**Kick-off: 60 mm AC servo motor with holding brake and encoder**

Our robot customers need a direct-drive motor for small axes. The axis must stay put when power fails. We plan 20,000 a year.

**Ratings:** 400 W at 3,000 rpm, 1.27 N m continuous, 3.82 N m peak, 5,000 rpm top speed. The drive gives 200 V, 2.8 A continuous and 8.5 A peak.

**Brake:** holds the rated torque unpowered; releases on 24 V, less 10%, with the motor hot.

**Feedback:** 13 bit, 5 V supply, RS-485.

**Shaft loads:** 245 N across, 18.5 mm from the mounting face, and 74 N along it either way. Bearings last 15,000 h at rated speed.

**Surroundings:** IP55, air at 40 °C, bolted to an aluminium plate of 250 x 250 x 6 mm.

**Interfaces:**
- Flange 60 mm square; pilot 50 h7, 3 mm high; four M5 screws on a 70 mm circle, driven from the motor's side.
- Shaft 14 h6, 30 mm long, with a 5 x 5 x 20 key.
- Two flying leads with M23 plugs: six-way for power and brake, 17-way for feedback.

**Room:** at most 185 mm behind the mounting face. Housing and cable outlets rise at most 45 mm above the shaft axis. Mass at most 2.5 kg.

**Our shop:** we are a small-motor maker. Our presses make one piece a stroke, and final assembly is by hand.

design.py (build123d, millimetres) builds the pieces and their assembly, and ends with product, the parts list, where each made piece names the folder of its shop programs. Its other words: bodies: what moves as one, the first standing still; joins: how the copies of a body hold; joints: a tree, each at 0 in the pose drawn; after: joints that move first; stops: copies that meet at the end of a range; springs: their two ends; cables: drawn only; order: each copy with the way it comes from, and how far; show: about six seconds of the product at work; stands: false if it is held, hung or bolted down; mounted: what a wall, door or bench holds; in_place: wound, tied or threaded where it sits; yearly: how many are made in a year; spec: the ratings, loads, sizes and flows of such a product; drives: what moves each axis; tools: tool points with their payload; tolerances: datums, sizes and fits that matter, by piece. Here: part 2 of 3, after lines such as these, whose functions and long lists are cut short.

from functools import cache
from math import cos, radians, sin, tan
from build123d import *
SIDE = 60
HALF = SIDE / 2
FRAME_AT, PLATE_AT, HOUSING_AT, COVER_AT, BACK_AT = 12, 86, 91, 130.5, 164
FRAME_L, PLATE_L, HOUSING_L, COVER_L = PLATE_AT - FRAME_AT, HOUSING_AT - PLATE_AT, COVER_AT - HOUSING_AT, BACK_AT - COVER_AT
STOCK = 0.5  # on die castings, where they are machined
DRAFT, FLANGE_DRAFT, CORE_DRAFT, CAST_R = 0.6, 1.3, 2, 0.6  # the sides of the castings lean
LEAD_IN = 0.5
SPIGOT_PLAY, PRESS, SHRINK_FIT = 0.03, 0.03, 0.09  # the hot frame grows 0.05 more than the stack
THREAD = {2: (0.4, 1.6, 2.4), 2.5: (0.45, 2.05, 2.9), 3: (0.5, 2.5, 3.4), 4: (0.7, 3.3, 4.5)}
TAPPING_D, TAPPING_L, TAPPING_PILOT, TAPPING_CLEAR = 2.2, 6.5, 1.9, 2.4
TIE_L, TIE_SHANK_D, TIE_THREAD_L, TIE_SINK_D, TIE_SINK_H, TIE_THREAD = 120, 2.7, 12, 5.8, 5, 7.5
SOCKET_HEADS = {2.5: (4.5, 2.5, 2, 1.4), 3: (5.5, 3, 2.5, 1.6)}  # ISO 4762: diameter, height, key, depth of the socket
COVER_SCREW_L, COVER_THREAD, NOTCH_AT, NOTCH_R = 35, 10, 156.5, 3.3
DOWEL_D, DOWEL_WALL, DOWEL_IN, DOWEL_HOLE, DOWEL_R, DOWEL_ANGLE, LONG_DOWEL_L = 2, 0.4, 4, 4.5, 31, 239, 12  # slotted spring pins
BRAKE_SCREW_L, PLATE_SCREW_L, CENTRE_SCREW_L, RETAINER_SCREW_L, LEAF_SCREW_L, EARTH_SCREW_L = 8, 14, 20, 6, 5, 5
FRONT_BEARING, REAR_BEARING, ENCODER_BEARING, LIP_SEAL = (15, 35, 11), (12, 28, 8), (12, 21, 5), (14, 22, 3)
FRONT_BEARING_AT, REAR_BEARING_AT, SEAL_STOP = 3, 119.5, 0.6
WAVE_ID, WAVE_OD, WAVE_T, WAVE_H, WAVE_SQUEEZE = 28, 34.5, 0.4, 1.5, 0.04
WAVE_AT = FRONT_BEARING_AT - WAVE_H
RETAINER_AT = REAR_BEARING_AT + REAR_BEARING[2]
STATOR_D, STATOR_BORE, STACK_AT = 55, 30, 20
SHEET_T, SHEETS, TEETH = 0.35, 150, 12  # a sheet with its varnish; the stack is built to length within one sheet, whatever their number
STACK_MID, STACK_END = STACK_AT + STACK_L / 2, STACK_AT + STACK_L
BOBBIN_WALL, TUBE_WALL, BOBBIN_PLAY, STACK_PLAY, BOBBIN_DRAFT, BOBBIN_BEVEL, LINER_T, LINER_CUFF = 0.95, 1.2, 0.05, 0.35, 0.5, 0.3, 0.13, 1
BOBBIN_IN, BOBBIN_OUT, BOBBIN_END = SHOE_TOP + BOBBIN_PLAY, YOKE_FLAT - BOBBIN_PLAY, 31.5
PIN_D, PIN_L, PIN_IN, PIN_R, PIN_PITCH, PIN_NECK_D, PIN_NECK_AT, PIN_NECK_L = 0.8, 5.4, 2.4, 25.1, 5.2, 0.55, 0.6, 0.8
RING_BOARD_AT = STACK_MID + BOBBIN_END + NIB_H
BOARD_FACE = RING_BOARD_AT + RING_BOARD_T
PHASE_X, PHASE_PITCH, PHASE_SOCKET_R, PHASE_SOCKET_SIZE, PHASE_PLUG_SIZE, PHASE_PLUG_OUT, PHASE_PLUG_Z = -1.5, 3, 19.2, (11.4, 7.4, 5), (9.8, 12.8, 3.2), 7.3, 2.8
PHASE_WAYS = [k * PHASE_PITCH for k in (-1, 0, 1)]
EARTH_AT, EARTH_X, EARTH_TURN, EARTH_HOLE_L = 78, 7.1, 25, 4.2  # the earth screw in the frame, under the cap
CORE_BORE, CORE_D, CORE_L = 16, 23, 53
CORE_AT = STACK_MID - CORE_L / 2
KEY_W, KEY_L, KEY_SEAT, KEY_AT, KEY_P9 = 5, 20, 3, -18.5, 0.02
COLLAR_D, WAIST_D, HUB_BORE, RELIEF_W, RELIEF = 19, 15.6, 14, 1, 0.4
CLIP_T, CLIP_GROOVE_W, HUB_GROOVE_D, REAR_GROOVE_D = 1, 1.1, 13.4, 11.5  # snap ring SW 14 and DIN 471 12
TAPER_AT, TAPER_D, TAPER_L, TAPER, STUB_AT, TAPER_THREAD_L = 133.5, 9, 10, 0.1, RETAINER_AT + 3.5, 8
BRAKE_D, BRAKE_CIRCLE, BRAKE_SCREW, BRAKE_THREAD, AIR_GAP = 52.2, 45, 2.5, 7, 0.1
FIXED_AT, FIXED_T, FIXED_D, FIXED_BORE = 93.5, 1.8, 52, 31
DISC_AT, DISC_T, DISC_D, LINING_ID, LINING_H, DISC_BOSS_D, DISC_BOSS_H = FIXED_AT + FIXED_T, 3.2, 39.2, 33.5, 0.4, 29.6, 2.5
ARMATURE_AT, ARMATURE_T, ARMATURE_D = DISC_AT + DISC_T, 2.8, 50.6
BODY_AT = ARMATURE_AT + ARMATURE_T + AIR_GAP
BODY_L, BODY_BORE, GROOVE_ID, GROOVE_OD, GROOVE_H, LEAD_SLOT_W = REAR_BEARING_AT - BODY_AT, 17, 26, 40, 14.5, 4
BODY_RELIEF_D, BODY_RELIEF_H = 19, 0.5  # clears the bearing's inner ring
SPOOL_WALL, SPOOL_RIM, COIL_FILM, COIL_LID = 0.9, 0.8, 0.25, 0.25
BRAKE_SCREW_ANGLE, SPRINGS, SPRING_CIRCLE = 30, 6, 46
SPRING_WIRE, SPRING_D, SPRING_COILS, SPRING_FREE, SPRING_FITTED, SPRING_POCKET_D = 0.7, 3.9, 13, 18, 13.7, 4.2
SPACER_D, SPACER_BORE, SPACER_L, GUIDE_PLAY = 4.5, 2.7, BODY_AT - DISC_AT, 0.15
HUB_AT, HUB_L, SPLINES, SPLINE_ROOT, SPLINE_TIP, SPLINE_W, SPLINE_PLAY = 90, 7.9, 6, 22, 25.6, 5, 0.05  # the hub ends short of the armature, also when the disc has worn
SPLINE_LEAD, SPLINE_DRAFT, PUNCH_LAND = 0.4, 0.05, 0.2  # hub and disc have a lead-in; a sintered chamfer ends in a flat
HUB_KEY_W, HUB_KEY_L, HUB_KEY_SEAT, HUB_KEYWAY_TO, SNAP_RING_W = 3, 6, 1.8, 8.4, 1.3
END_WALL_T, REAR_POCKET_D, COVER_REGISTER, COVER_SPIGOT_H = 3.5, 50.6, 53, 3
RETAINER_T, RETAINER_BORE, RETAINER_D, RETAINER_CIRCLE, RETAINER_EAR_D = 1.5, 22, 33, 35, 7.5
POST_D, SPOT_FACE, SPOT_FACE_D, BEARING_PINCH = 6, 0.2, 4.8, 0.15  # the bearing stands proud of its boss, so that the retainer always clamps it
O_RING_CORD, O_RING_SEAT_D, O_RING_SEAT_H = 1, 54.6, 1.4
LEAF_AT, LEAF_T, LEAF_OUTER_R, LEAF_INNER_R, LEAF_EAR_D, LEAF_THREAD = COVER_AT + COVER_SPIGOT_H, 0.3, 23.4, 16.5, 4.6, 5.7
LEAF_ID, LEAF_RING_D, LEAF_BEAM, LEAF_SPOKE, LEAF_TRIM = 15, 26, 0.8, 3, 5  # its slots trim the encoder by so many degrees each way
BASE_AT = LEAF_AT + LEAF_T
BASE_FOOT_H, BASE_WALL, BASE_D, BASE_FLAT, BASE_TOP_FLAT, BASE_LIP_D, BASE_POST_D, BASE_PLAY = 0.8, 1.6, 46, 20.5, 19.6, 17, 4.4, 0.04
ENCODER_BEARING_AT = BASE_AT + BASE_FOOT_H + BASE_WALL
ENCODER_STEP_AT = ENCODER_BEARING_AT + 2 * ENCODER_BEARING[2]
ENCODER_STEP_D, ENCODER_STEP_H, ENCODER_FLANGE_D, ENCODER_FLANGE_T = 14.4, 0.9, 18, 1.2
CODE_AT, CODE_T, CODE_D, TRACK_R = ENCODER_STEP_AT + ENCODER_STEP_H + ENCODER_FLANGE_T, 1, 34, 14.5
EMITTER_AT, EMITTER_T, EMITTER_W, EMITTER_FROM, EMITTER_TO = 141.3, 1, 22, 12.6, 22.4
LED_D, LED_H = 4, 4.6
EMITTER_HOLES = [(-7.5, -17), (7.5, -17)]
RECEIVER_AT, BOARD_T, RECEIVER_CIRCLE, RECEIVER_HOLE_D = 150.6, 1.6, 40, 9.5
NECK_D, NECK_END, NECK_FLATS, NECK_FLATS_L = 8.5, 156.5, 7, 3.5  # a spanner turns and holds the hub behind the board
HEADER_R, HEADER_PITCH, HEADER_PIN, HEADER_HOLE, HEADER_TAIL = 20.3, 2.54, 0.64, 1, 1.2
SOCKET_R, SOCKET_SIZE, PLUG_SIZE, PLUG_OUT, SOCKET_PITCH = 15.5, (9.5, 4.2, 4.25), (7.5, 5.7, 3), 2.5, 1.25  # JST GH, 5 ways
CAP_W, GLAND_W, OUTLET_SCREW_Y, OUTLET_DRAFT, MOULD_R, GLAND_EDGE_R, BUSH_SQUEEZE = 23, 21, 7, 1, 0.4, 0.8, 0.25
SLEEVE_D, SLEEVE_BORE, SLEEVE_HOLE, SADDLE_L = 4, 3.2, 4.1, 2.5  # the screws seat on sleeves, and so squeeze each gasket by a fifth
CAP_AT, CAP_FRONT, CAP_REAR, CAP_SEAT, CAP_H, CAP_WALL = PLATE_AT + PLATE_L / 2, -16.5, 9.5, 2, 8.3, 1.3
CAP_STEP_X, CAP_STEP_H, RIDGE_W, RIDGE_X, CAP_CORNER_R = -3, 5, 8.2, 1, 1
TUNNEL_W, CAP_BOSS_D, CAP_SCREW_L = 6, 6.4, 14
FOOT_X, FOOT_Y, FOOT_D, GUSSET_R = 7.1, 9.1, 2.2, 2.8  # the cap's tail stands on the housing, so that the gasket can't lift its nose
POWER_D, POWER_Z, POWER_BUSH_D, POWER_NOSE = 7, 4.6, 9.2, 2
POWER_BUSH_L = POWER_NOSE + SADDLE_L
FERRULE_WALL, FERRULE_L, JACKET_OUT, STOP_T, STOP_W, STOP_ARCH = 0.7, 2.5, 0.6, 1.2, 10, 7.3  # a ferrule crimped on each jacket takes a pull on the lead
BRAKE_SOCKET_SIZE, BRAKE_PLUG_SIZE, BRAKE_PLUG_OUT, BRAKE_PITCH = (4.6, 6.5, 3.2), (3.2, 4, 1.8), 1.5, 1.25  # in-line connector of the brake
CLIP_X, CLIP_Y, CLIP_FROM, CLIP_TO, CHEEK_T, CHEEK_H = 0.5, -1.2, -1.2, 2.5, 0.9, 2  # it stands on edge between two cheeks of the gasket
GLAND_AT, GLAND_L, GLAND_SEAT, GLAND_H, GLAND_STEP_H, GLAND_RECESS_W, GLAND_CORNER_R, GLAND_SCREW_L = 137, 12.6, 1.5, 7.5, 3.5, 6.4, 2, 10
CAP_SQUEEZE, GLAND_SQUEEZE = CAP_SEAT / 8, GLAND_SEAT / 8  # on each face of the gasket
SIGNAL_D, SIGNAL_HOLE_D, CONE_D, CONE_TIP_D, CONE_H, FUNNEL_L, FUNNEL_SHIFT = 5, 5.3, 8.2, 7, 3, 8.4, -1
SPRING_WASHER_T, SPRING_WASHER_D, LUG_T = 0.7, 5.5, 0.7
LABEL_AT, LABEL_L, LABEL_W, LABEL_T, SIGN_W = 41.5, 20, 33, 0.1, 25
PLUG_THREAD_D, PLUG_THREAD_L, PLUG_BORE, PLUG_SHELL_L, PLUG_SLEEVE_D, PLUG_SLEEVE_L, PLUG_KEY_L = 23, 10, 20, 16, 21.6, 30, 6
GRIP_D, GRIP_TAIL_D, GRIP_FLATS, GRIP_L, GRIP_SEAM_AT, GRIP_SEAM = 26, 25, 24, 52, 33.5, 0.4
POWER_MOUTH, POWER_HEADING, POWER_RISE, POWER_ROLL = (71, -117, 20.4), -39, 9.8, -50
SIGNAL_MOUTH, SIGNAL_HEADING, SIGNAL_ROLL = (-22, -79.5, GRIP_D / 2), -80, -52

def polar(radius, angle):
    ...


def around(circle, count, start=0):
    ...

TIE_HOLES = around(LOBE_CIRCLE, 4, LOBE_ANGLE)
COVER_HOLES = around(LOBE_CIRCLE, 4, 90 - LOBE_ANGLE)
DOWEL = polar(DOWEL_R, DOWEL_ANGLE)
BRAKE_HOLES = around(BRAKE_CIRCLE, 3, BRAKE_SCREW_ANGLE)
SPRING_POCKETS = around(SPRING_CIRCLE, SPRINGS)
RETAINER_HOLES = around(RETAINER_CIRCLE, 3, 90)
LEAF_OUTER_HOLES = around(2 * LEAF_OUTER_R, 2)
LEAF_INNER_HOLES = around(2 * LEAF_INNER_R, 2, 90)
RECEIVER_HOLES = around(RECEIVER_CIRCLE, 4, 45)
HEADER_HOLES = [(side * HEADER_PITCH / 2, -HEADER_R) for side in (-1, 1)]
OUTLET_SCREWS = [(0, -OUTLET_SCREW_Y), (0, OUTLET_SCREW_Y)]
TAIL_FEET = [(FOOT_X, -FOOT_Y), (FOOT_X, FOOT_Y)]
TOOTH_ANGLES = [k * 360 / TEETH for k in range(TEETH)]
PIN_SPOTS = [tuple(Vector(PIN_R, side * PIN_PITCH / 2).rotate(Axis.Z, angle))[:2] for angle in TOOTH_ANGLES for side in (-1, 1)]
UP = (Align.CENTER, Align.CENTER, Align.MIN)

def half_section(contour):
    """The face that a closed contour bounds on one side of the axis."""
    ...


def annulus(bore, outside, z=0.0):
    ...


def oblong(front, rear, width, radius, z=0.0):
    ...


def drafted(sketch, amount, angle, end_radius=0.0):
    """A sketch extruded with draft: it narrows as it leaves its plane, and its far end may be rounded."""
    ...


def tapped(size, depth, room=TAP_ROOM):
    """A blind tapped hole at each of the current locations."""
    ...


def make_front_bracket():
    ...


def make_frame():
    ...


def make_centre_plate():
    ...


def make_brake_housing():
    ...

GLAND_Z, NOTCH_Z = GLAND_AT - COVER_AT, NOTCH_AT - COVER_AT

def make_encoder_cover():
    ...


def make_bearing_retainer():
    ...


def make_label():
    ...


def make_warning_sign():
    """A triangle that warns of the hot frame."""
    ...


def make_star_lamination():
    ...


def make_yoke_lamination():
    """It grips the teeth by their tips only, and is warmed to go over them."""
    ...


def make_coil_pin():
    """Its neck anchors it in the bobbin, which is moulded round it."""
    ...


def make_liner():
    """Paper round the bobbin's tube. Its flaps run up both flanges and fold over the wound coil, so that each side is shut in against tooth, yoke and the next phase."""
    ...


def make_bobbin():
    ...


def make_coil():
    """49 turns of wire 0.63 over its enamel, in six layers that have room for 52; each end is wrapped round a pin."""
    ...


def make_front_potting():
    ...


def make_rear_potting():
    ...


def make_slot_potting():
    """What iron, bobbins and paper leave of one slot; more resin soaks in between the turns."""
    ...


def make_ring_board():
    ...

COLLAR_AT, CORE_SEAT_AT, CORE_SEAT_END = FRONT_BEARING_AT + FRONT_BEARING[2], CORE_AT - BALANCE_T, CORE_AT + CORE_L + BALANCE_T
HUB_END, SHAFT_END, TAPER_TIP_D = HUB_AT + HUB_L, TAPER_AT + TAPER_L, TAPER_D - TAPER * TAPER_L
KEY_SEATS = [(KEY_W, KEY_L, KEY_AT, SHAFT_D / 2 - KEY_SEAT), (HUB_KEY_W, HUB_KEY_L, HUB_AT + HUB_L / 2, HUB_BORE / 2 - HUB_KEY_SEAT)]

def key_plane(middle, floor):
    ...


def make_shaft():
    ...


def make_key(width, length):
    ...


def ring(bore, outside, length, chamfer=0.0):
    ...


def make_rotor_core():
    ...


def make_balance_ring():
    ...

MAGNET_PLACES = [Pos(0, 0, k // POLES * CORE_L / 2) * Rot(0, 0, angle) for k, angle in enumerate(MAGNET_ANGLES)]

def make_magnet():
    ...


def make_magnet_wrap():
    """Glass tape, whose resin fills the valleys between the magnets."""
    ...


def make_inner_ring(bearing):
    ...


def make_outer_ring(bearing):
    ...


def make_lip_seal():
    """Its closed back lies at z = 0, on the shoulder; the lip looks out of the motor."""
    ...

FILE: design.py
def make_wave_washer():
    swing = (WAVE_H - WAVE_T) / 2 + WAVE_SQUEEZE
    with BuildPart() as washer:
        rims = [Edge.make_spline([Vector(*polar(d / 2, a), (WAVE_H - WAVE_T) / 2 + swing * cos(radians(3 * a))) for a in range(0, 360, 10)], periodic=True) for d in (WAVE_ID, WAVE_OD)]
        extrude(Face.make_surface_from_curves(*rims), WAVE_T, dir=(0, 0, 1))
    return washer.part


def make_circlip(groove_d, back, lug):
    """DIN 471: widest opposite its gap, with two lugs for the pliers."""
    with BuildPart() as clip:
        with BuildSketch():
            with Locations((0, -back / 4)):
                Circle(groove_d / 2 + 0.75 * back)
            with Locations(*[polar(groove_d / 2 + lug / 2 - 0.1, 90 + side * 17) for side in (-1, 1)]):
                Circle(lug / 2)
                Circle(0.6, mode=Mode.SUBTRACT)
            Circle(groove_d / 2, mode=Mode.SUBTRACT)
            Rectangle(1, groove_d, align=(Align.CENTER, Align.MIN), mode=Mode.SUBTRACT)
        extrude(amount=CLIP_T)
    return clip.part


def make_snap_ring():
    """Without lugs, so that it fits in the armature's bore."""
    with BuildPart() as snap:
        with BuildSketch():
            add(annulus(HUB_GROOVE_D, HUB_GROOVE_D + 2 * SNAP_RING_W))
            Rectangle(3, HUB_GROOVE_D, align=(Align.CENTER, Align.MIN), mode=Mode.SUBTRACT)
        extrude(amount=CLIP_T)
    return snap.part


# ---------------------------------------------------------------- brake

BODY_D = BRAKE_D - 0.2
SPRING_POCKET_H = SPRING_FITTED - AIR_GAP


def coil_groove():
    """The groove for the coil, with the slot for its leads."""
    with BuildSketch() as groove:
        Circle(GROOVE_OD / 2)
        Rectangle(LEAD_SLOT_W, HALF, align=(Align.CENTER, Align.MIN))
        Circle(GROOVE_ID / 2, mode=Mode.SUBTRACT)
    return groove.sketch


def magnet_body_blank(stock=0.0):
    """As pressed, with stock on both faces."""
    with BuildPart() as blank:
        extrude(annulus(BODY_BORE, BODY_D, -stock), BODY_L + 2 * stock)
        extrude(coil_groove(), GROOVE_H, both=True, mode=Mode.SUBTRACT)
        add(drafted(annulus(0, BODY_RELIEF_D, BODY_L - BODY_RELIEF_H), 2 * BODY_RELIEF_H, -10), mode=Mode.SUBTRACT)
    return blank.part


def make_magnet_body():
    with BuildPart() as body:
        add(magnet_body_blank())
        with Locations(*SPRING_POCKETS):
            Hole(SPRING_POCKET_D / 2, SPRING_POCKET_H)
        with Locations(*[(*spot, face) for spot in BRAKE_HOLES for face in (0, BODY_L)]):
            tapped(BRAKE_SCREW, BRAKE_THREAD, BODY_L / 2 - BRAKE_THREAD)
    return body.part


SPOOL_L, SPOOL_BORE, SPOOL_D = GROOVE_H - COIL_LID, GROOVE_ID + 2 * BOBBIN_PLAY, GROOVE_OD - 2 * BOBBIN_PLAY
SPOOL_TUBE_D = SPOOL_BORE + 2 * SPOOL_WALL


def make_brake_bobbin():
    mouth = SPOOL_BORE + 2 * SPOOL_L * tan(radians(BOBBIN_DRAFT))
    with BuildPart() as bobbin:
        revolve(half_section([(mouth, 0), (SPOOL_D, 0), (SPOOL_D, SPOOL_RIM), (SPOOL_TUBE_D, SPOOL_WALL), (SPOOL_TUBE_D, SPOOL_L - SPOOL_WALL), (SPOOL_D, SPOOL_L - SPOOL_RIM),
                              (SPOOL_D, SPOOL_L), (SPOOL_BORE, SPOOL_L)]), Axis.Z)
    return bobbin.part


def make_brake_coil():
    with BuildPart() as coil:
        extrude(annulus(SPOOL_TUBE_D, GROOVE_OD - 2 * COIL_FILM, SPOOL_RIM), SPOOL_L - 2 * SPOOL_RIM)
        add(make_brake_bobbin(), mode=Mode.SUBTRACT)
    return coil.part


def make_brake_potting():
    with BuildPart() as resin:
        extrude(annulus(GROOVE_ID, GROOVE_OD, COIL_LID / 2), GROOVE_H - COIL_LID / 2)
        with Locations((0, 0, COIL_LID)):
            add([make_brake_bobbin(), make_brake_coil()], mode=Mode.SUBTRACT)
        with Locations((0, (GROOVE_ID + GROOVE_OD) / 4, GROOVE_H / 2)):
            Box(LEAD_SLOT_W, HALF, GROOVE_H, align=(Align.CENTER, Align.MIN, Align.MIN), mode=Mode.SUBTRACT)
    return resin.part


def make_brake_spring():
    return ring(SPRING_D - 2 * SPRING_WIRE, SPRING_D, SPRING_FITTED)


def make_armature():
    with BuildPart() as armature:
        with BuildSketch() as plate:
            Circle(ARMATURE_D / 2)
            with PolarLocations(BRAKE_CIRCLE / 2 + SPACER_D - GUIDE_PLAY, 3, BRAKE_SCREW_ANGLE):
                SlotCenterToCenter(2 * SPACER_D, SPACER_D + GUIDE_PLAY, mode=Mode.SUBTRACT)
            fillet([v for v in plate.vertices() if Vector(v).length > ARMATURE_D / 2 - 0.1 and abs(v.Y) > 1], 1.5)
            Circle(BODY_BORE / 2, mode=Mode.SUBTRACT)
        extrude(amount=ARMATURE_T)
    return armature.part


def make_fixed_plate():
    with BuildPart() as plate:
        extrude(annulus(FIXED_BORE, FIXED_D), FIXED_T)
        with Locations(*BRAKE_HOLES):
            Hole(SPACER_BORE / 2)
    return plate.part


def make_brake_spacer():
    return ring(SPACER_BORE, SPACER_D, SPACER_L)


def spline_outline(play=0.0, z=0.0):
    with BuildSketch(Plane.XY.offset(z)) as outline:
        with PolarLocations(0, SPLINES // 2, 90, 180):
            Rectangle(SIDE, SPLINE_W + 2 * play)
        Circle(SPLINE_ROOT / 2 + play)
        Circle(SPLINE_TIP / 2 + play, mode=Mode.INTERSECT)
        fillet([v for v in outline.vertices() if abs(v.Y) > 0.1], 0.5)
    return outline.sketch


def hub_bore_outline(bore=HUB_BORE):
    with BuildSketch() as outline:
        Circle(bore / 2)
        Rectangle(HUB_KEY_W + SPIGOT_PLAY, HUB_KEYWAY_TO, align=(Align.CENTER, Align.MAX))
    return outline.sketch


def make_brake_hub(bore=HUB_BORE):
    """The bore has its lead-in toward the shaft's shoulder, the splines theirs toward the disc."""
    mouth, land = HUB_BORE + PUNCH_LAND / 2, HUB_L - SPLINE_LEAD
    with BuildPart() as hub:
        extrude(spline_outline(), land)
        loft([spline_outline(-PUNCH_LAND, land), spline_outline(-PUNCH_LAND - SPLINE_LEAD, HUB_L)], ruled=True)
        extrude(hub_bore_outline(bore), HUB_L, mode=Mode.SUBTRACT)
        Cone(mouth / 2 + SPLINE_LEAD, mouth / 2, SPLINE_LEAD, align=UP, mode=Mode.SUBTRACT)
    return hub.part


def make_friction_disc(stock=0.0):
    """Its linings are faced to size, as the air gap depends on it. A boss reaches through the fixed plate, and lengthens the splines."""
    with BuildPart() as disc:
        with BuildSketch(Plane.XZ):
            side = [(LINING_ID / 2 - LINING_H, LINING_H), (LINING_ID / 2 + stock, -stock), (DISC_D / 2, -stock)]
            Polygon((0, -DISC_BOSS_H), (DISC_BOSS_D / 2 - 0.1, -DISC_BOSS_H), (DISC_BOSS_D / 2, LINING_H), *side, *[(r, DISC_T - z) for r, z in side[::-1]], (0, DISC_T - LINING_H), align=None)
        revolve(axis=Axis.Z)
        bore = [(SPLINE_PLAY + SPLINE_DRAFT + SPLINE_LEAD, -DISC_BOSS_H), (SPLINE_PLAY + SPLINE_DRAFT, SPLINE_LEAD - DISC_BOSS_H), (SPLINE_PLAY, DISC_T - LINING_H)]
        loft([spline_outline(play, z) for play, z in bore], ruled=True, mode=Mode.SUBTRACT)
    return disc.part


# ---------------------------------------------------------------- encoder

ENCODER_HUB_L = NECK_END - BASE_AT
ENCODER_SEAT_D = ENCODER_BEARING[0] - SPIGOT_PLAY  # bonded; the play takes up the hub's growth on the taper and in heat
JACK_THREAD = 4  # a screw in it pushes the hub off the taper
STEP_Z, CODE_Z, CONE_L = ENCODER_STEP_AT - BASE_AT, CODE_AT - BASE_AT, TAPER_L + 0.7
CONE_MOUTH_D = TAPER_D - TAPER * (BASE_AT - TAPER_AT)
ENCODER_HUB_FRONT = [(ENCODER_SEAT_D - 2 * LEAD_IN, 0), (ENCODER_SEAT_D, LEAD_IN), (ENCODER_SEAT_D, STEP_Z), (ENCODER_STEP_D, STEP_Z), (ENCODER_STEP_D, STEP_Z + ENCODER_STEP_H),
                     (ENCODER_FLANGE_D, STEP_Z + ENCODER_STEP_H), (ENCODER_FLANGE_D, CODE_Z)]
ENCODER_HUB_REAR = [(ENCODER_BEARING[0], CODE_Z), (ENCODER_BEARING[0], CODE_Z + CODE_T - 0.3), (ENCODER_BEARING[0] - 0.6, CODE_Z + CODE_T), (NECK_D, CODE_Z + CODE_T),
                    (NECK_D, ENCODER_HUB_L - 0.3), (NECK_D - 0.6, ENCODER_HUB_L)]
ENCODER_HUB_CONE = [(CONE_MOUTH_D + 0.6, 0), (CONE_MOUTH_D - TAPER * 0.3, 0.3), (CONE_MOUTH_D - TAPER * CONE_L, CONE_L), (JACK_THREAD, CONE_L)]


def make_encoder_hub():
    with BuildPart() as hub:
        revolve(half_section([*ENCODER_HUB_FRONT, *ENCODER_HUB_REAR, (JACK_THREAD, ENCODER_HUB_L), *ENCODER_HUB_CONE[::-1]]), Axis.Z)
        with PolarLocations(NECK_FLATS / 2, 2, 90):
            with Locations((0, 0, ENCODER_HUB_L)):
                Box(NECK_D, NECK_D, NECK_FLATS_L, align=(Align.MIN, Align.CENTER, Align.MAX), mode=Mode.SUBTRACT)
    return hub.part


def make_code_disc():
    return ring(ENCODER_BEARING[0] + 0.1, CODE_D, CODE_T)


def encoder_outline(z=0.0):
    with BuildSketch(Plane.XY.offset(z)) as outline:
        Circle(BASE_D / 2)
        with Locations((0, BASE_TOP_FLAT)):
            Rectangle(2 * BASE_FLAT, SIDE, align=(Align.CENTER, Align.MAX), mode=Mode.INTERSECT)
    return outline.sketch


BASE_FLOOR = BASE_FOOT_H + BASE_WALL
POST_HOLE_H, POST_CORE_D = 6, 2.8


BASE_BORE = [(ENCODER_BEARING[1] + BASE_PLAY + 0.6, STEP_Z), (ENCODER_BEARING[1] + BASE_PLAY, STEP_Z - 0.3), (ENCODER_BEARING[1] + BASE_PLAY, BASE_FLOOR), (BASE_LIP_D, BASE_FLOOR)]


def encoder_base_moulding():
    with BuildPart() as base:
        extrude(encoder_outline(BASE_FOOT_H), BASE_WALL)
        add(drafted(annulus(0, ENCODER_BEARING[1] + 2 * BASE_WALL + 0.2, BASE_FLOOR), STEP_Z - BASE_FLOOR, OUTLET_DRAFT))
        for spots, top in ((RECEIVER_HOLES, RECEIVER_AT), (EMITTER_HOLES, EMITTER_AT), (LEAF_INNER_HOLES, EMITTER_AT - 0.5)):
            height = top - BASE_AT - BASE_FLOOR
            with Locations(*[(*spot, BASE_FLOOR) for spot in spots]):
                Cone(BASE_POST_D / 2 + height * tan(radians(OUTLET_DRAFT)), BASE_POST_D / 2, height, align=UP)
        with Locations(*LEAF_INNER_HOLES):
            Cylinder(BASE_POST_D / 2, BASE_FOOT_H, align=UP)
        floor = base.faces().filter_by(Axis.Z).filter_by_position(Axis.Z, BASE_FLOOR - 0.01, BASE_FLOOR + 0.01).sort_by(SortBy.AREA)[-1]
        fillet([edge for wire in floor.inner_wires() for edge in wire.edges()], MOULD_R)
        add(drafted(annulus(0, ENCODER_BEARING[1] - 0.3, STEP_Z), BASE_FLOOR - STEP_Z, OUTLET_DRAFT), mode=Mode.SUBTRACT)
        Hole(BASE_LIP_D / 2)
        with Locations(*EMITTER_HOLES, *LEAF_INNER_HOLES):
            Hole(TAPPING_PILOT / 2)
        with Locations(*[(*spot, RECEIVER_AT - BASE_AT) for spot in RECEIVER_HOLES]):
            Hole(TAPPING_PILOT / 2, POST_HOLE_H)
        with Locations(*[(*spot, BASE_FOOT_H) for spot in RECEIVER_HOLES]):
            Cone(POST_CORE_D / 2, POST_CORE_D / 2 - 0.3, RECEIVER_AT - BASE_AT - BASE_FOOT_H - POST_HOLE_H - BASE_WALL, align=UP, mode=Mode.SUBTRACT)
    return base.part


def make_encoder_base():
    with BuildPart() as base:
        add(encoder_base_moulding())
        revolve(half_section([(0, STEP_Z), *BASE_BORE, (0, BASE_FLOOR)]), Axis.Z, mode=Mode.SUBTRACT)
    return base.part


def make_leaf_spring():
    """A square of thin beams, whose corners a ring with four spokes keeps rigid. Two beams carry the encoder and two hang on the housing,
    so it follows the shaft in every direction (75 N/mm across it) but can't turn (780 N m/rad)."""
    side = 2 * LEAF_INNER_R
    with BuildPart() as leaf:
        with BuildSketch(mode=Mode.PRIVATE) as windows:
            Rectangle(side - LEAF_BEAM, side - LEAF_BEAM)
            Circle(LEAF_RING_D / 2, mode=Mode.SUBTRACT)
            with PolarLocations(0, 2, 45, 180):
                Rectangle(SIDE, LEAF_SPOKE, mode=Mode.SUBTRACT)
            with Locations(*LEAF_INNER_HOLES):
                Circle(LEAF_EAR_D / 2, mode=Mode.SUBTRACT)
            fillet([v for v in windows.vertices() if abs(v.Y) > 0.1], 0.5)
        with BuildSketch() as outline:
            RectangleRounded(side + LEAF_BEAM, side + LEAF_BEAM, 0.5)
            Rectangle(2 * LEAF_OUTER_R, LEAF_EAR_D)
            with Locations(*LEAF_INNER_HOLES):
                Circle(LEAF_EAR_D / 2)
            trim = 2 * LEAF_OUTER_R * tan(radians(LEAF_TRIM))
            with Locations(*LEAF_OUTER_HOLES):
                SlotCenterToCenter(trim, LEAF_EAR_D, rotation=90)
            fillet([v for v in outline.vertices() if min(abs(v.X), abs(v.Y)) <= LEAF_EAR_D / 2 + 0.01 and abs(max(abs(v.X), abs(v.Y)) - (side + LEAF_BEAM) / 2) < 0.01], 0.5)
            add(windows.sketch, mode=Mode.SUBTRACT)
            with Locations(*LEAF_OUTER_HOLES):
                SlotCenterToCenter(trim, THREAD[2][2], rotation=90, mode=Mode.SUBTRACT)
        extrude(amount=LEAF_T)
        Hole(LEAF_ID / 2)
        with Locations(*LEAF_INNER_HOLES):
            Hole(TAPPING_CLEAR / 2)
    return leaf.part


def make_emitter_board():
    with BuildPart() as board:
        with BuildSketch():
            with Locations((0, -(EMITTER_FROM + EMITTER_TO) / 2)):
                RectangleRounded(EMITTER_W, EMITTER_TO - EMITTER_FROM, 3)
        extrude(amount=EMITTER_T)
        with Locations(*EMITTER_HOLES):
            Hole(TAPPING_CLEAR / 2)
        with Locations(*HEADER_HOLES):
            Hole(HEADER_HOLE / 2)
    return board.part


def make_led():
    with BuildPart() as led:
        Cylinder(LED_D / 2, LED_H, align=UP)
        fillet(led.edges().filter_by(GeomType.CIRCLE).sort_by(Axis.Z)[-1], 0.45 * LED_D)
    return led.part


def make_receiver_board():
    with BuildPart() as board:
        extrude(encoder_outline(), BOARD_T)
        Hole(RECEIVER_HOLE_D / 2)
        with Locations(*RECEIVER_HOLES):
            Hole(TAPPING_CLEAR / 2)
        with Locations(*HEADER_HOLES):
            Hole(HEADER_HOLE / 2)
    return board.part


HEADER_H = RECEIVER_AT - EMITTER_AT - EMITTER_T


def make_header_pin():
    with BuildPart() as pin:
        Box(HEADER_PIN, HEADER_PIN, EMITTER_T + HEADER_H + BOARD_T + 2 * HEADER_TAIL, align=UP)
    return pin.part


def make_header_body():
    with BuildPart() as body:
        with BuildSketch():
            Rectangle(2 * HEADER_PITCH, HEADER_PITCH)
            with GridLocations(HEADER_PITCH, 0, 2, 1):
                Rectangle(HEADER_PIN, HEADER_PIN, mode=Mode.SUBTRACT)
        extrude(amount=HEADER_H)
    return body.part


# ---------------------------------------------------------------- connectors inside: x across the ways, y toward the plug's wires

def plug_middle(socket, plug, out):
    return socket[1] / 2 + out - plug[1] / 2


PLUG_PLACE = (0, plug_middle(SOCKET_SIZE, PLUG_SIZE, PLUG_OUT), SOCKET_SIZE[2] / 2)
PHASE_PLUG_PLACE = (0, plug_middle(PHASE_SOCKET_SIZE, PHASE_PLUG_SIZE, PHASE_PLUG_OUT), PHASE_PLUG_Z)
BRAKE_PLUG_PLACE = (0, plug_middle(BRAKE_SOCKET_SIZE, BRAKE_PLUG_SIZE, BRAKE_PLUG_OUT), BRAKE_SOCKET_SIZE[2] / 2)
PLUG_WAYS, BRAKE_WAYS = [(k - 2) * SOCKET_PITCH for k in range(5)], [-BRAKE_PITCH / 2, BRAKE_PITCH / 2]
SIGNAL_WIRE_D, CORE_WIRE_D, BRAKE_WIRE_D, WIRE_HOLE_L = 0.8, 1.2, 0.9, 2  # the cores are 0.5 mm2, the brake's 0.14, under ETFE


def keyed_plug(size, grip=0.0):
    with BuildPart() as plug:
        Box(size[0] + grip, *size[1:])
        with Locations((size[0] / 5, 0, size[2] / 2)):
            Box(1, size[1], 0.6)
    return plug.part


def wire_room(ways, wire, y, z=0.0):
    with BuildPart() as holes:
        with Locations(*[(x, y, z) for x in ways]):
            Cylinder(wire / 2 + 0.05, 2 * WIRE_HOLE_L, rotation=(90, 0, 0))
    return holes.part


def wire_plug(size, ways, wire):
    with BuildPart() as plug:
        add(keyed_plug(size, PRESS))
        add(wire_room(ways, wire, size[1] / 2), mode=Mode.SUBTRACT)
    return plug.part


def plug_socket(size, plug_size, place):
    with BuildPart() as socket:
        Box(*size, align=UP)
        with Locations(place):
            add(keyed_plug(plug_size), mode=Mode.SUBTRACT)
    return socket.part


def make_board_plug():
    return wire_plug(PLUG_SIZE, PLUG_WAYS, SIGNAL_WIRE_D)


def make_board_socket():
    return plug_socket(SOCKET_SIZE, PLUG_SIZE, PLUG_PLACE)


def make_phase_plug():
    return wire_plug(PHASE_PLUG_SIZE, PHASE_WAYS, CORE_WIRE_D)


def make_phase_socket():
    return plug_socket(PHASE_SOCKET_SIZE, PHASE_PLUG_SIZE, PHASE_PLUG_PLACE)


def make_brake_plug():
    return wire_plug(BRAKE_PLUG_SIZE, BRAKE_WAYS, BRAKE_WIRE_D)


def make_brake_socket():
    with BuildPart() as socket:
        add(plug_socket(BRAKE_SOCKET_SIZE, BRAKE_PLUG_SIZE, BRAKE_PLUG_PLACE))
        add(wire_room(BRAKE_WAYS, BRAKE_WIRE_D, -BRAKE_SOCKET_SIZE[1] / 2, BRAKE_PLUG_PLACE[2]), mode=Mode.SUBTRACT)
    return socket.part


# ---------------------------------------------------------------- outlets and plugs

def arch(d, middle, foot, x):
    """Across the power lead at x: round about the height middle, and straight down to foot."""
    with BuildSketch(Plane.YZ.offset(x)) as outline:
        with Locations((0, middle)):
            Circle(d / 2)
            Rectangle(d, middle - foot, align=(Align.CENTER, Align.MAX))
    return outline.sketch


def ridge(width, wall):
    """The ridge between the cap's screws, or with a wall the tunnel under it."""
    with BuildPart() as solid:
        add(drafted(oblong(CAP_STEP_X - 3, CAP_REAR - wall, width, 0.5), CAP_H - wall, OUTLET_DRAFT))
        with BuildSketch(Plane.XZ):
            drop = 1.1 * wall
            Polygon((RIDGE_X, CAP_H - drop), (CAP_REAR, CAP_STEP_H - 0.2 - drop), (CAP_REAR, CAP_H), (RIDGE_X, CAP_H), align=None)
        extrude(amount=width, both=True, mode=Mode.SUBTRACT)
    return solid.part


CHAMBER = (CAP_FRONT + SADDLE_L, CAP_STEP_X - CAP_WALL, CAP_W - 2 * CAP_WALL)
FERRULE_X = CHAMBER[0] + STOP_T


def screw_bosses(d, width):
    """Round about each screw of an outlet, and straight from there to its side."""
    with BuildSketch() as bosses:
        with Locations(*[(0, y * 1.5) for _, y in OUTLET_SCREWS]):
            SlotCenterToCenter(OUTLET_SCREW_Y, d, rotation=90)
        Rectangle(width, width, mode=Mode.INTERSECT)
    return bosses.sketch


def power_cap_room():
    with BuildPart() as room:
        add(drafted(oblong(*CHAMBER, 0.7), CAP_H - CAP_WALL, OUTLET_DRAFT, MOULD_R))
        with BuildSketch(mode=Mode.PRIVATE) as tail:
            add(oblong(CHAMBER[0], CAP_REAR - CAP_WALL, CHAMBER[2], 0.7))
            add(screw_bosses(CAP_BOSS_D, CAP_W), mode=Mode.SUBTRACT)
            with Locations(*[(CAP_REAR - CAP_WALL, side * CHAMBER[2] / 2) for side in (-1, 1)]):
                Circle(GUSSET_R, mode=Mode.SUBTRACT)
        add(drafted(tail.sketch, CAP_STEP_H - CAP_WALL, OUTLET_DRAFT))
        add(ridge(TUNNEL_W, CAP_WALL))
        add(drafted(oblong(CAP_FRONT, FERRULE_X - 0.1, STOP_W, MOULD_R), CAP_H, -OUTLET_DRAFT), mode=Mode.SUBTRACT)  # the ferrule's stop
        extrude(arch(POWER_BUSH_D - 2 * BUSH_SQUEEZE, POWER_Z - CAP_SEAT, -POWER_D, CAP_FRONT), SADDLE_L)
        extrude(arch(STOP_ARCH, POWER_Z - CAP_SEAT, -POWER_D, CHAMBER[0]), 2 * STOP_T)
        with Locations(*OUTLET_SCREWS):
            Cone(SLEEVE_HOLE / 2 + 0.1, SLEEVE_HOLE / 2, CAP_STEP_H, align=UP)
    return room.part


def make_power_cap():
    with BuildPart() as cap:
        add(drafted(oblong(CAP_FRONT, CAP_REAR, CAP_W, CAP_CORNER_R), CAP_H, OUTLET_DRAFT, MOULD_R))
        with BuildSketch(Plane.XZ):
            lean = (CAP_H - CAP_STEP_H) * tan(radians(OUTLET_DRAFT))
            Polygon((CAP_STEP_X, CAP_STEP_H), (CAP_REAR, CAP_STEP_H), (CAP_REAR, CAP_H), (CAP_STEP_X - lean, CAP_H), align=None)
        extrude(amount=CAP_W, both=True, mode=Mode.SUBTRACT)
        add(ridge(RIDGE_W, 0))
        add(power_cap_room(), mode=Mode.SUBTRACT)
        with Locations(*TAIL_FEET):
            add(drafted(annulus(0, FOOT_D), -CAP_SEAT, OUTLET_DRAFT))
    return cap.part

def make_power_bush():
    """The cap's gasket, with the collar that seals the lead and the cheeks that hold the brake's connector."""
    nose = CAP_FRONT - POWER_NOSE
    with BuildPart() as bush:
        with BuildSketch(Plane.XY.offset(-CAP_SQUEEZE)):
            add(oblong(CAP_FRONT, CAP_REAR, CAP_W, CAP_CORNER_R))
            add(oblong(CHAMBER[0], CLIP_FROM, CHAMBER[2] - 1, 1), mode=Mode.SUBTRACT)
            add(screw_bosses(CAP_BOSS_D, CAP_W))
            add(oblong(CLIP_TO, CAP_REAR - CAP_WALL - 0.3, TUNNEL_W, 1), mode=Mode.SUBTRACT)
            with Locations((EARTH_AT - CAP_AT, EARTH_X)):
                Circle(PAN_HEAD[3][0] / 2 + 0.2, mode=Mode.SUBTRACT)
            with Locations(*OUTLET_SCREWS):
                Circle(SLEEVE_D / 2, mode=Mode.SUBTRACT)
            with Locations(*TAIL_FEET):
                Circle(FOOT_D / 2 + 0.1, mode=Mode.SUBTRACT)
        extrude(amount=CAP_SEAT + 2 * CAP_SQUEEZE)
        extrude(arch(POWER_BUSH_D, POWER_Z, -CAP_SQUEEZE, nose), POWER_BUSH_L)
        with BuildSketch(Plane.XY.offset(CAP_SEAT + CAP_SQUEEZE)):
            with Locations(((CLIP_FROM + CLIP_TO) / 2, CLIP_Y)):
                with GridLocations(0, BRAKE_SOCKET_SIZE[2] + CHEEK_T - BUSH_SQUEEZE, 1, 2):
                    Rectangle(CLIP_TO - CLIP_FROM, CHEEK_T)
        extrude(amount=CHEEK_H)
        with Locations(Plane.YZ.location * Pos(0, POWER_Z, nose)):
            Hole(POWER_D / 2, POWER_BUSH_L)
    return bush.part


def make_ferrule(lead_d):
    return ring(lead_d, lead_d + 2 * FERRULE_WALL, FERRULE_L)


def make_encoder_gland():
    with BuildPart() as gland:
        add(drafted(oblong(-GLAND_L / 2, GLAND_L / 2, GLAND_W, GLAND_CORNER_R), GLAND_H, OUTLET_DRAFT, GLAND_EDGE_R))
        with BuildSketch(Plane.XY.offset(GLAND_STEP_H), mode=Mode.PRIVATE) as recesses:
            with Locations(*[(0, y * 1.5) for _, y in OUTLET_SCREWS]):
                SlotCenterToCenter(OUTLET_SCREW_Y, GLAND_RECESS_W, rotation=90)
        add(drafted(recesses.sketch, GLAND_H, -OUTLET_DRAFT), mode=Mode.SUBTRACT)
        Cone(CONE_D / 2 - BUSH_SQUEEZE, CONE_TIP_D / 2 - BUSH_SQUEEZE, CONE_H, align=UP, mode=Mode.SUBTRACT)
        with BuildSketch(Plane.XY.offset(CONE_H)):
            Ellipse(SIGNAL_HOLE_D / 2 + 0.2, SIGNAL_HOLE_D / 2 - 0.1)
        with BuildSketch(Plane.XY.offset(GLAND_H)):
            with Locations((FUNNEL_SHIFT, 0)):
                Ellipse(FUNNEL_L / 2, SIGNAL_HOLE_D / 2 + 0.1)  # flared, so that the lead can bend forward
        loft(ruled=True, mode=Mode.SUBTRACT)
        with Locations(*OUTLET_SCREWS):
            Cone(SLEEVE_HOLE / 2 + 0.1, SLEEVE_HOLE / 2, GLAND_STEP_H, align=UP, mode=Mode.SUBTRACT)
    return gland.part


def make_encoder_bush():
    """The gland's gasket, with the cone that seals the lead."""
    with BuildPart() as bush:
        extrude(oblong(-GLAND_L / 2, GLAND_L / 2, GLAND_W, GLAND_CORNER_R, -GLAND_SQUEEZE), GLAND_SEAT + 2 * GLAND_SQUEEZE)
        with Locations((0, 0, GLAND_SEAT)):
            Cone(CONE_D / 2, CONE_TIP_D / 2, CONE_H, align=UP)
        Hole(SIGNAL_D / 2)
        with Locations(*OUTLET_SCREWS):
            Hole(SLEEVE_D / 2)
    return bush.part


LUG_BARREL_X, LUG_BARREL_L, LUG_BARREL_D = -3.4, 3, 2.6


def make_earth_terminal():
    with BuildPart() as terminal:
        with BuildSketch():
            Circle(5.5 / 2)
            Rectangle(-LUG_BARREL_X + 1, 2, align=(Align.MAX, Align.CENTER))
            Circle(3.2 / 2, mode=Mode.SUBTRACT)
        extrude(amount=LUG_T)
        with BuildSketch(Plane.YZ.offset(LUG_BARREL_X)):
            with Locations((0, LUG_BARREL_D / 2)):
                Circle(LUG_BARREL_D / 2)
                Circle(0.7, mode=Mode.SUBTRACT)
        extrude(amount=-LUG_BARREL_L)
    return terminal.part


def make_plug_shell():
    d, neck, length = PLUG_THREAD_D, PLUG_THREAD_D - 1.2, PLUG_SHELL_L
    with BuildPart() as shell:
        revolve(half_section([(PLUG_BORE + 0.6, 0), (d - 1, 0), (d, -0.6), (d, -PLUG_THREAD_L), (neck, -PLUG_THREAD_L - 0.6), (neck, 2.8 - length), (d + 0.6, 2.2 - length), (d + 0.6, -length),
                              (PLUG_SLEEVE_D, -length), (PLUG_SLEEVE_D, -PLUG_SLEEVE_L), (PLUG_BORE, -PLUG_SLEEVE_L), (PLUG_BORE, -0.3)]), Axis.Z)
        with Locations((PLUG_BORE / 2 - 0.3, 0, -0.6 - PLUG_KEY_L)):
            Box(1.4, 1.8, PLUG_KEY_L, align=UP)  # key
    return shell.part


def make_plug_grip(lead_d):
    front, step = -PLUG_SHELL_L, -PLUG_SLEEVE_L
    with BuildPart() as grip:
        with BuildSketch(Plane.XZ) as section:
            Polygon(*[(d / 2, z) for d, z in [(PLUG_SLEEVE_D, front), (GRIP_D - 1, front), (GRIP_D, front - 0.5), (GRIP_D, step + 1), (GRIP_TAIL_D, step), (GRIP_TAIL_D - 0.4, 3 - GRIP_L),
                                              (lead_d + 4, -GRIP_L), (lead_d, -GRIP_L), (lead_d, step - 10), (0, step - 10), (0, step), (PLUG_SLEEVE_D, step)]], align=None)
            fillet([v for v in section.vertices() if abs(v.Y + GRIP_L - 3) < 0.01], 5)
        revolve(axis=Axis.Z)
        extrude(annulus(GRIP_TAIL_D - 2 * GRIP_SEAM, GRIP_D, -GRIP_SEAM_AT), GRIP_SEAM, mode=Mode.SUBTRACT)
        with PolarLocations(GRIP_FLATS / 2, 2):
            with Locations((0, 0, step - 1)):
                Box(3, GRIP_D, 10, align=(Align.MIN, Align.CENTER, Align.MIN), mode=Mode.SUBTRACT)  # spanner flats
    return grip.part


POWER_CONTACTS = around(10, 6, 55)
SIGNAL_CONTACTS = [*around(12.6, 11, 16), *around(6.4, 5, 36), (0, 0)]
POWER_PIN_D, POWER_PIN_TIP, POWER_FACE, POWER_BOSS_D, PLUG_SEAL_L, PLUG_SEAL_SQUEEZE = 2, -3.5, -9, 16, 2, 0.35
SIGNAL_PIN_D, SIGNAL_PIN_TIP, SIGNAL_FACE, SIGNAL_FLOOR, SIGNAL_WELL_D, SCREEN_D, SCREEN_T = 1, -6.5, -7.5, -14, 1.8, 17.4, 0.6
CONTACT_L, CONTACT_GRIP = 18, 0.006


def make_power_insert():
    with BuildPart() as insert:
        extrude(annulus(0, PLUG_BORE + PRESS, POWER_FACE), -PLUG_SLEEVE_L - POWER_FACE)
        extrude(annulus(0, POWER_BOSS_D, POWER_FACE), PLUG_SEAL_L)
        with Locations(*[(*spot, POWER_PIN_TIP) for spot in POWER_CONTACTS]):
            Hole(POWER_PIN_D / 2 - CONTACT_GRIP, CONTACT_L)
    return insert.part


def make_plug_seal():
    return ring(POWER_BOSS_D - PLUG_SEAL_SQUEEZE, PLUG_BORE + PLUG_SEAL_SQUEEZE, PLUG_SEAL_L)


def make_signal_insert():
    with BuildPart() as insert:
        extrude(annulus(0, PLUG_BORE + PRESS, SIGNAL_FLOOR), -PLUG_SLEEVE_L - SIGNAL_FLOOR)
        extrude(annulus(0, SCREEN_D - 2 * SCREEN_T, SIGNAL_FLOOR), SIGNAL_FACE - SIGNAL_FLOOR)
        with Locations(*[(*spot, SIGNAL_PIN_TIP) for spot in SIGNAL_CONTACTS]):
            Hole(SIGNAL_PIN_D / 2 - CONTACT_GRIP, CONTACT_L)
            Hole(SIGNAL_WELL_D / 2, 4)
    return insert.part


def make_signal_screen():
    return ring(SCREEN_D - 2 * SCREEN_T - PRESS, SCREEN_D, SIGNAL_FACE - SIGNAL_FLOOR + 1)


def make_contact(d):
    with BuildPart() as contact:
        extrude(annulus(0, d), -CONTACT_L)
        fillet(contact.edges().sort_by(Axis.Z)[-1], 0.45 * d)
    return contact.part


# ---------------------------------------------------------------- screws, pins and rings

def socket_head(size):
    d, height = SOCKET_HEADS[size][:2]
    return [(d, 0), (d, 0.9 * height), (0.91 * d, height), (0, height)]


def socket_screw(size, length, shank):
    _, height, key, depth = SOCKET_HEADS[size]
    with BuildPart() as screw:
        revolve(half_section([(0, -length), (0.77 * size, -length), (size, 0.12 * size - length), *shank, *socket_head(size)]), Axis.Z)
        with BuildSketch(Plane.XY.offset(height)):
            RegularPolygon(key / 2, 6, major_radius=False)
        extrude(amount=-depth, mode=Mode.SUBTRACT)
    return screw.part


def make_socket_screw(size, length):
    return socket_screw(size, length, [(size, 0)])


def make_tie_screw():
    """Longer than any stock M3 screw; the shank stays at the wire's size, under the rolled thread."""
    return socket_screw(3, TIE_L, [(3, TIE_THREAD_L - TIE_L), (TIE_SHANK_D, TIE_THREAD_L - TIE_L), (TIE_SHANK_D, 0)])


PAN_HEAD = {2: (4, 1.6), TAPPING_D: (4.2, 1.8), 2.5: (5, 2.1), 3: (5.6, 2.4)}


def make_pan_screw(size, length):
    """ISO 7045, or ISO 7049 with its point"""
    head, height = PAN_HEAD[size]
    tip, point = (0.4, 1.76) if size == TAPPING_D else (0.77 * size, 0.12 * size)
    with BuildPart() as screw:
        revolve(half_section([(0, -length), (tip, -length), (size, point - length), (size, 0), (head, 0), (head, height), (0, height)]), Axis.Z)
        fillet(screw.edges().filter_by(GeomType.CIRCLE).sort_by(Axis.Z)[-1], 0.55 * height)
        with BuildSketch(Plane.XY.offset(height)):
            Rectangle(0.52 * head, 0.13 * head)
            Rectangle(0.13 * head, 0.52 * head)
        extrude(amount=-0.6 * height, mode=Mode.SUBTRACT)
    return screw.part


def make_dowel(length):
    """ISO 8752, as squeezed in its holes."""
    with BuildPart() as dowel:
        extrude(annulus(DOWEL_D - 2 * DOWEL_WALL, DOWEL_D + 2 * PRESS), length)
        chamfer(dowel.edges().filter_by(GeomType.CIRCLE).group_by(SortBy.RADIUS)[-1], 0.3)
        Box(DOWEL_D, 0.1, length, align=(Align.MIN, Align.CENTER, Align.MIN), mode=Mode.SUBTRACT)
    return dowel.part


def make_o_ring():
    with BuildPart() as o_ring:
        Torus((COVER_REGISTER + O_RING_CORD) / 2, O_RING_CORD / 2)
    return o_ring.part


# ---------------------------------------------------------------- assembly

AXIS = Pos(0, 0, HALF) * Location(Plane.YZ)
FLIP = Rot(180, 0, 0)


def at(station, spot=(0, 0), turn=0):
    return AXIS * Pos(*spot, station) * Rot(0, 0, turn)


def point(station, x=0.0, y=0.0):
    return [station, x, HALF + y]


def plug_place(mouth, heading, rise, roll):
    return Pos(mouth) * Rot(0, 0, heading) * Rot(0, -rise, 0) * Location(Plane.YZ) * Rot(0, 0, roll)


POWER_PLUG = plug_place(POWER_MOUTH, POWER_HEADING, POWER_RISE, POWER_ROLL)
SIGNAL_PLUG = plug_place(SIGNAL_MOUTH, SIGNAL_HEADING, 0, SIGNAL_ROLL)
PLATE_TOP, COVER_TOP = (SIDE - (z + STOCK) * tan(radians(DRAFT)) for z in (PLATE_L / 2, GLAND_Z))
CAP_SLEEVE_L, GLAND_SLEEVE_L = CAP_SEAT + CAP_STEP_H, GLAND_SEAT + GLAND_STEP_H
CAP_FEET, GLAND_FEET = ([Pos(x, y, z) for _, y in OUTLET_SCREWS] for x, z in ((CAP_AT, PLATE_TOP), (GLAND_AT, COVER_TOP)))
EARTH_SEAT = Pos(EARTH_AT, EARTH_X, SIDE) * Rot(0, 0, 180 - EARTH_TURN)
PHASE_SOCKET, BOARD_SOCKET = at(BOARD_FACE, (PHASE_X, PHASE_SOCKET_R)), at(RECEIVER_AT + BOARD_T, (0, SOCKET_R))
BRAKE_SOCKET = Location(Plane((CAP_AT + CLIP_X, CLIP_Y + BRAKE_SOCKET_SIZE[2] / 2, PLATE_TOP + CAP_SEAT + CAP_SQUEEZE + BRAKE_SOCKET_SIZE[0] / 2), x_dir=(0, 0, 1), z_dir=(0, -1, 0)))
LEAD_Z, SIGNAL_FERRULE_Z = PLATE_TOP + POWER_Z, COVER_TOP - GLAND_SQUEEZE - FERRULE_L
# Where a spring washer lies: two on the cap, two on the gland, four on the cover, one on the earth terminal
WASHER_SEATS = [*[foot * Pos(0, 0, CAP_SLEEVE_L) for foot in CAP_FEET], *[foot * Pos(0, 0, GLAND_SLEEVE_L) for foot in GLAND_FEET],
                *[at(NOTCH_AT, spot) for spot in COVER_HOLES], EARTH_SEAT * Pos(0, 0, LUG_T)]
SCREW_SEATS = [seat * Pos(0, 0, SPRING_WASHER_T) for seat in WASHER_SEATS]
ENCODER_BEARINGS = [ENCODER_BEARING_AT, ENCODER_BEARING_AT + ENCODER_BEARING[2]]

if __name__ == "__main__":
    star, yoke, bobbin, liner, coil, coil_pin = make_star_lamination(), make_yoke_lamination(), make_bobbin(), make_liner(), make_coil(), make_coil_pin()
    slot_potting, magnet, balance_ring, spring, spacer = make_slot_potting(), make_magnet(), make_balance_ring(), make_brake_spring(), make_brake_spacer()
    encoder_inner, encoder_outer = make_inner_ring(ENCODER_BEARING), make_outer_ring(ENCODER_BEARING)
    tie_screw, cover_screw, brake_screw, plate_screw = make_tie_screw(), make_pan_screw(3, COVER_SCREW_L), make_socket_screw(BRAKE_SCREW, BRAKE_SCREW_L), make_socket_screw(BRAKE_SCREW, PLATE_SCREW_L)
    retainer_screw, leaf_screw, tapping_screw = make_pan_screw(2.5, RETAINER_SCREW_L), make_pan_screw(2, LEAF_SCREW_L), make_pan_screw(TAPPING_D, TAPPING_L)
    cap_screw, gland_screw, spring_washer = make_pan_screw(3, CAP_SCREW_L), make_pan_screw(3, GLAND_SCREW_L), ring(3.1, SPRING_WASHER_D, SPRING_WASHER_T)
    cap_sleeve, gland_sleeve = ring(SLEEVE_BORE, SLEEVE_D, CAP_SLEEVE_L), ring(SLEEVE_BORE, SLEEVE_D, GLAND_SLEEVE_L)
    power_contact, signal_contact, header_pin = make_contact(POWER_PIN_D), make_contact(SIGNAL_PIN_D), make_header_pin()
    assembly = Compound(children=[
        at(0) * make_front_bracket(),  # Front bracket-1
        at(FRAME_AT) * make_frame(),  # Frame-1
        at(PLATE_AT) * make_centre_plate(),  # Centre plate-1
        at(HOUSING_AT) * make_brake_housing(),  # Brake housing-1
        at(COVER_AT) * make_encoder_cover(),  # Encoder cover-1
        at(FRAME_AT - DOWEL_IN, DOWEL) * make_dowel(2 * DOWEL_IN),  # Front dowel-1
        at(CAP_AT - LONG_DOWEL_L / 2, DOWEL) * make_dowel(LONG_DOWEL_L),  # Rear dowel-1
        *[at(COVER_AT - TIE_SINK_H, spot) * tie_screw for spot in TIE_HOLES],  # Tie screw
        *[seat * cover_screw for seat in SCREW_SEATS[4:8]],  # Cover screw
        at(COVER_AT + O_RING_SEAT_H / 2) * make_o_ring(),  # Cover O-ring-1
        Pos(LABEL_AT, 0, SIDE) * make_label(),  # Label-1
        Pos(LABEL_AT, -HALF, HALF) * Rot(90, 0, 0) * make_warning_sign(),  # Warning sign-1
        *[at(STACK_AT + k * SHEET_T) * star for k in range(SHEETS)],  # Star lamination
        *[at(STACK_AT + k * SHEET_T) * yoke for k in range(SHEETS)],  # Yoke lamination
        *[at(STACK_MID, turn=angle) * bobbin for angle in TOOTH_ANGLES],  # Bobbin
        *[at(STACK_MID, turn=angle) * liner for angle in TOOTH_ANGLES],  # Tooth liner
        *[at(STACK_MID, turn=angle) * coil for angle in TOOTH_ANGLES],  # Coil
        *[at(STACK_MID + BOBBIN_END - PIN_IN, spot) * coil_pin for spot in PIN_SPOTS],  # Coil pin
        at(STACK_MID) * make_front_potting(),  # Front potting-1
        at(STACK_MID) * make_rear_potting(),  # Rear potting-1
        *[at(STACK_AT, turn=angle) * slot_potting for angle in TOOTH_ANGLES],  # Slot potting
        at(RING_BOARD_AT) * make_ring_board(),  # Ring board-1
        PHASE_SOCKET * make_phase_socket(),  # Phase socket-1
        PHASE_SOCKET * Pos(PHASE_PLUG_PLACE) * make_phase_plug(),  # Phase plug-1
        at(0) * make_shaft(),  # Shaft-1
        AXIS * key_plane(*KEY_SEATS[0][2:]).location * make_key(KEY_W, KEY_L),  # Shaft key-1
        at(CORE_AT) * make_rotor_core(),  # Rotor core-1
        *[at(station) * balance_ring for station in (CORE_SEAT_AT, CORE_AT + CORE_L)],  # Balance ring
        *[at(CORE_AT) * place * magnet for place in MAGNET_PLACES],  # Magnet
        at(CORE_AT) * make_magnet_wrap(),  # Magnet wrap-1
        at(SEAL_STOP) * FLIP * make_lip_seal(),  # Lip seal-1
        at(WAVE_AT) * make_wave_washer(),  # Wave washer-1
        at(FRONT_BEARING_AT) * make_inner_ring(FRONT_BEARING),  # Front bearing inner-1
        at(FRONT_BEARING_AT) * make_outer_ring(FRONT_BEARING),  # Front bearing outer-1
        at(REAR_BEARING_AT) * make_inner_ring(REAR_BEARING),  # Rear bearing inner-1
        at(REAR_BEARING_AT) * make_outer_ring(REAR_BEARING),  # Rear bearing outer-1
        at(RETAINER_AT) * make_circlip(REAR_GROOVE_D, 1.8, 2.9),  # Bearing circlip-1
        at(RETAINER_AT) * make_bearing_retainer(),  # Bearing retainer-1
        *[at(RETAINER_AT + RETAINER_T, spot) * retainer_screw for spot in RETAINER_HOLES],  # Retainer screw
        at(BODY_AT) * make_magnet_body(),  # Magnet body-1
        at(BODY_AT + COIL_LID) * make_brake_bobbin(),  # Brake bobbin-1
        at(BODY_AT + COIL_LID) * make_brake_coil(),  # Brake coil-1
        at(BODY_AT) * make_brake_potting(),  # Brake potting-1
        *[at(BODY_AT - AIR_GAP, spot) * spring for spot in SPRING_POCKETS],  # Brake spring
        at(ARMATURE_AT) * make_armature(),  # Armature-1
        at(DISC_AT) * make_friction_disc(),  # Friction disc-1
        at(FIXED_AT) * make_fixed_plate(),  # Fixed plate-1
        *[at(DISC_AT, spot) * spacer for spot in BRAKE_HOLES],  # Brake spacer
        *[at(FIXED_AT, spot) * FLIP * plate_screw for spot in BRAKE_HOLES],  # Plate screw
        *[at(REAR_BEARING_AT + END_WALL_T - SPOT_FACE, spot) * brake_screw for spot in BRAKE_HOLES],  # Brake screw
        at(HUB_AT) * make_brake_hub(),  # Brake hub-1
        AXIS * key_plane(*KEY_SEATS[1][2:]).location * make_key(HUB_KEY_W, HUB_KEY_L),  # Hub key-1
        at(HUB_END) * make_snap_ring(),  # Hub circlip-1
        at(LEAF_AT) * make_leaf_spring(),  # Leaf spring-1
        *[at(BASE_AT, spot) * leaf_screw for spot in LEAF_OUTER_HOLES],  # Leaf screw
        at(BASE_AT) * make_encoder_base(),  # Encoder base-1
        *[at(LEAF_AT, spot) * FLIP * tapping_screw for spot in LEAF_INNER_HOLES],  # Base screw
        at(BASE_AT) * make_encoder_hub(),  # Encoder hub-1
        *[at(station) * encoder_inner for station in ENCODER_BEARINGS],  # Encoder bearing inner
        *[at(station) * encoder_outer for station in ENCODER_BEARINGS],  # Encoder bearing outer
        at(CODE_AT) * make_code_disc(),  # Code disc-1
        at(NECK_END) * make_socket_screw(3, CENTRE_SCREW_L),  # Centre screw-1
        at(EMITTER_AT) * make_emitter_board(),  # Emitter board-1
        at(EMITTER_AT + EMITTER_T, (0, -TRACK_R)) * make_led(),  # Encoder LED-1
        *[at(EMITTER_AT + EMITTER_T, spot) * tapping_screw for spot in EMITTER_HOLES],  # Emitter screw
        at(EMITTER_AT + EMITTER_T, (0, -HEADER_R)) * make_header_body(),  # Header body-1
        *[at(EMITTER_AT - HEADER_TAIL, spot) * header_pin for spot in HEADER_HOLES],  # Header pin
        at(RECEIVER_AT) * make_receiver_board(),  # Receiver board-1
        *[at(RECEIVER_AT + BOARD_T, spot) * tapping_screw for spot in RECEIVER_HOLES],  # Receiver screw
        BOARD_SOCKET * make_board_socket(),  # Board socket-1
        BOARD_SOCKET * Pos(PLUG_PLACE) * make_board_plug(),  # Board plug-1
        BRAKE_SOCKET * make_brake_socket(),  # Brake socket-1
        BRAKE_SOCKET * Pos(BRAKE_PLUG_PLACE) * make_brake_plug(),  # Brake plug-1
        EARTH_SEAT * make_earth_terminal(),  # Earth terminal-1
        SCREW_SEATS[8] * make_pan_screw(3, EARTH_SCREW_L),  # Earth screw-1
        Pos(CAP_AT + FERRULE_X, 0, LEAD_Z) * Location(Plane.YZ) * make_ferrule(POWER_D),  # Power ferrule-1
        Pos(GLAND_AT, 0, SIGNAL_FERRULE_Z) * make_ferrule(SIGNAL_D),  # Signal ferrule-1
        Pos(CAP_AT, 0, PLATE_TOP) * make_power_bush(),  # Power bush-1
        Pos(CAP_AT, 0, PLATE_TOP + CAP_SEAT) * make_power_cap(),  # Power cap-1
        Pos(GLAND_AT, 0, COVER_TOP) * make_encoder_bush(),  # Encoder bush-1
        Pos(GLAND_AT, 0, COVER_TOP + GLAND_SEAT) * make_encoder_gland(),  # Encoder gland-1
        *[foot * cap_sleeve for foot in CAP_FEET],  # Cap sleeve
        *[foot * gland_sleeve for foot in GLAND_FEET],  # Gland sleeve
        *[seat * spring_washer for seat in WASHER_SEATS],  # Spring washer
        *[seat * cap_screw for seat in SCREW_SEATS[:2]],  # Cap screw
        *[seat * gland_screw for seat in SCREW_SEATS[2:4]],  # Gland screw
        POWER_PLUG * make_plug_grip(POWER_D),  # Power plug grip-1
        POWER_PLUG * make_plug_shell(),  # Power plug shell-1
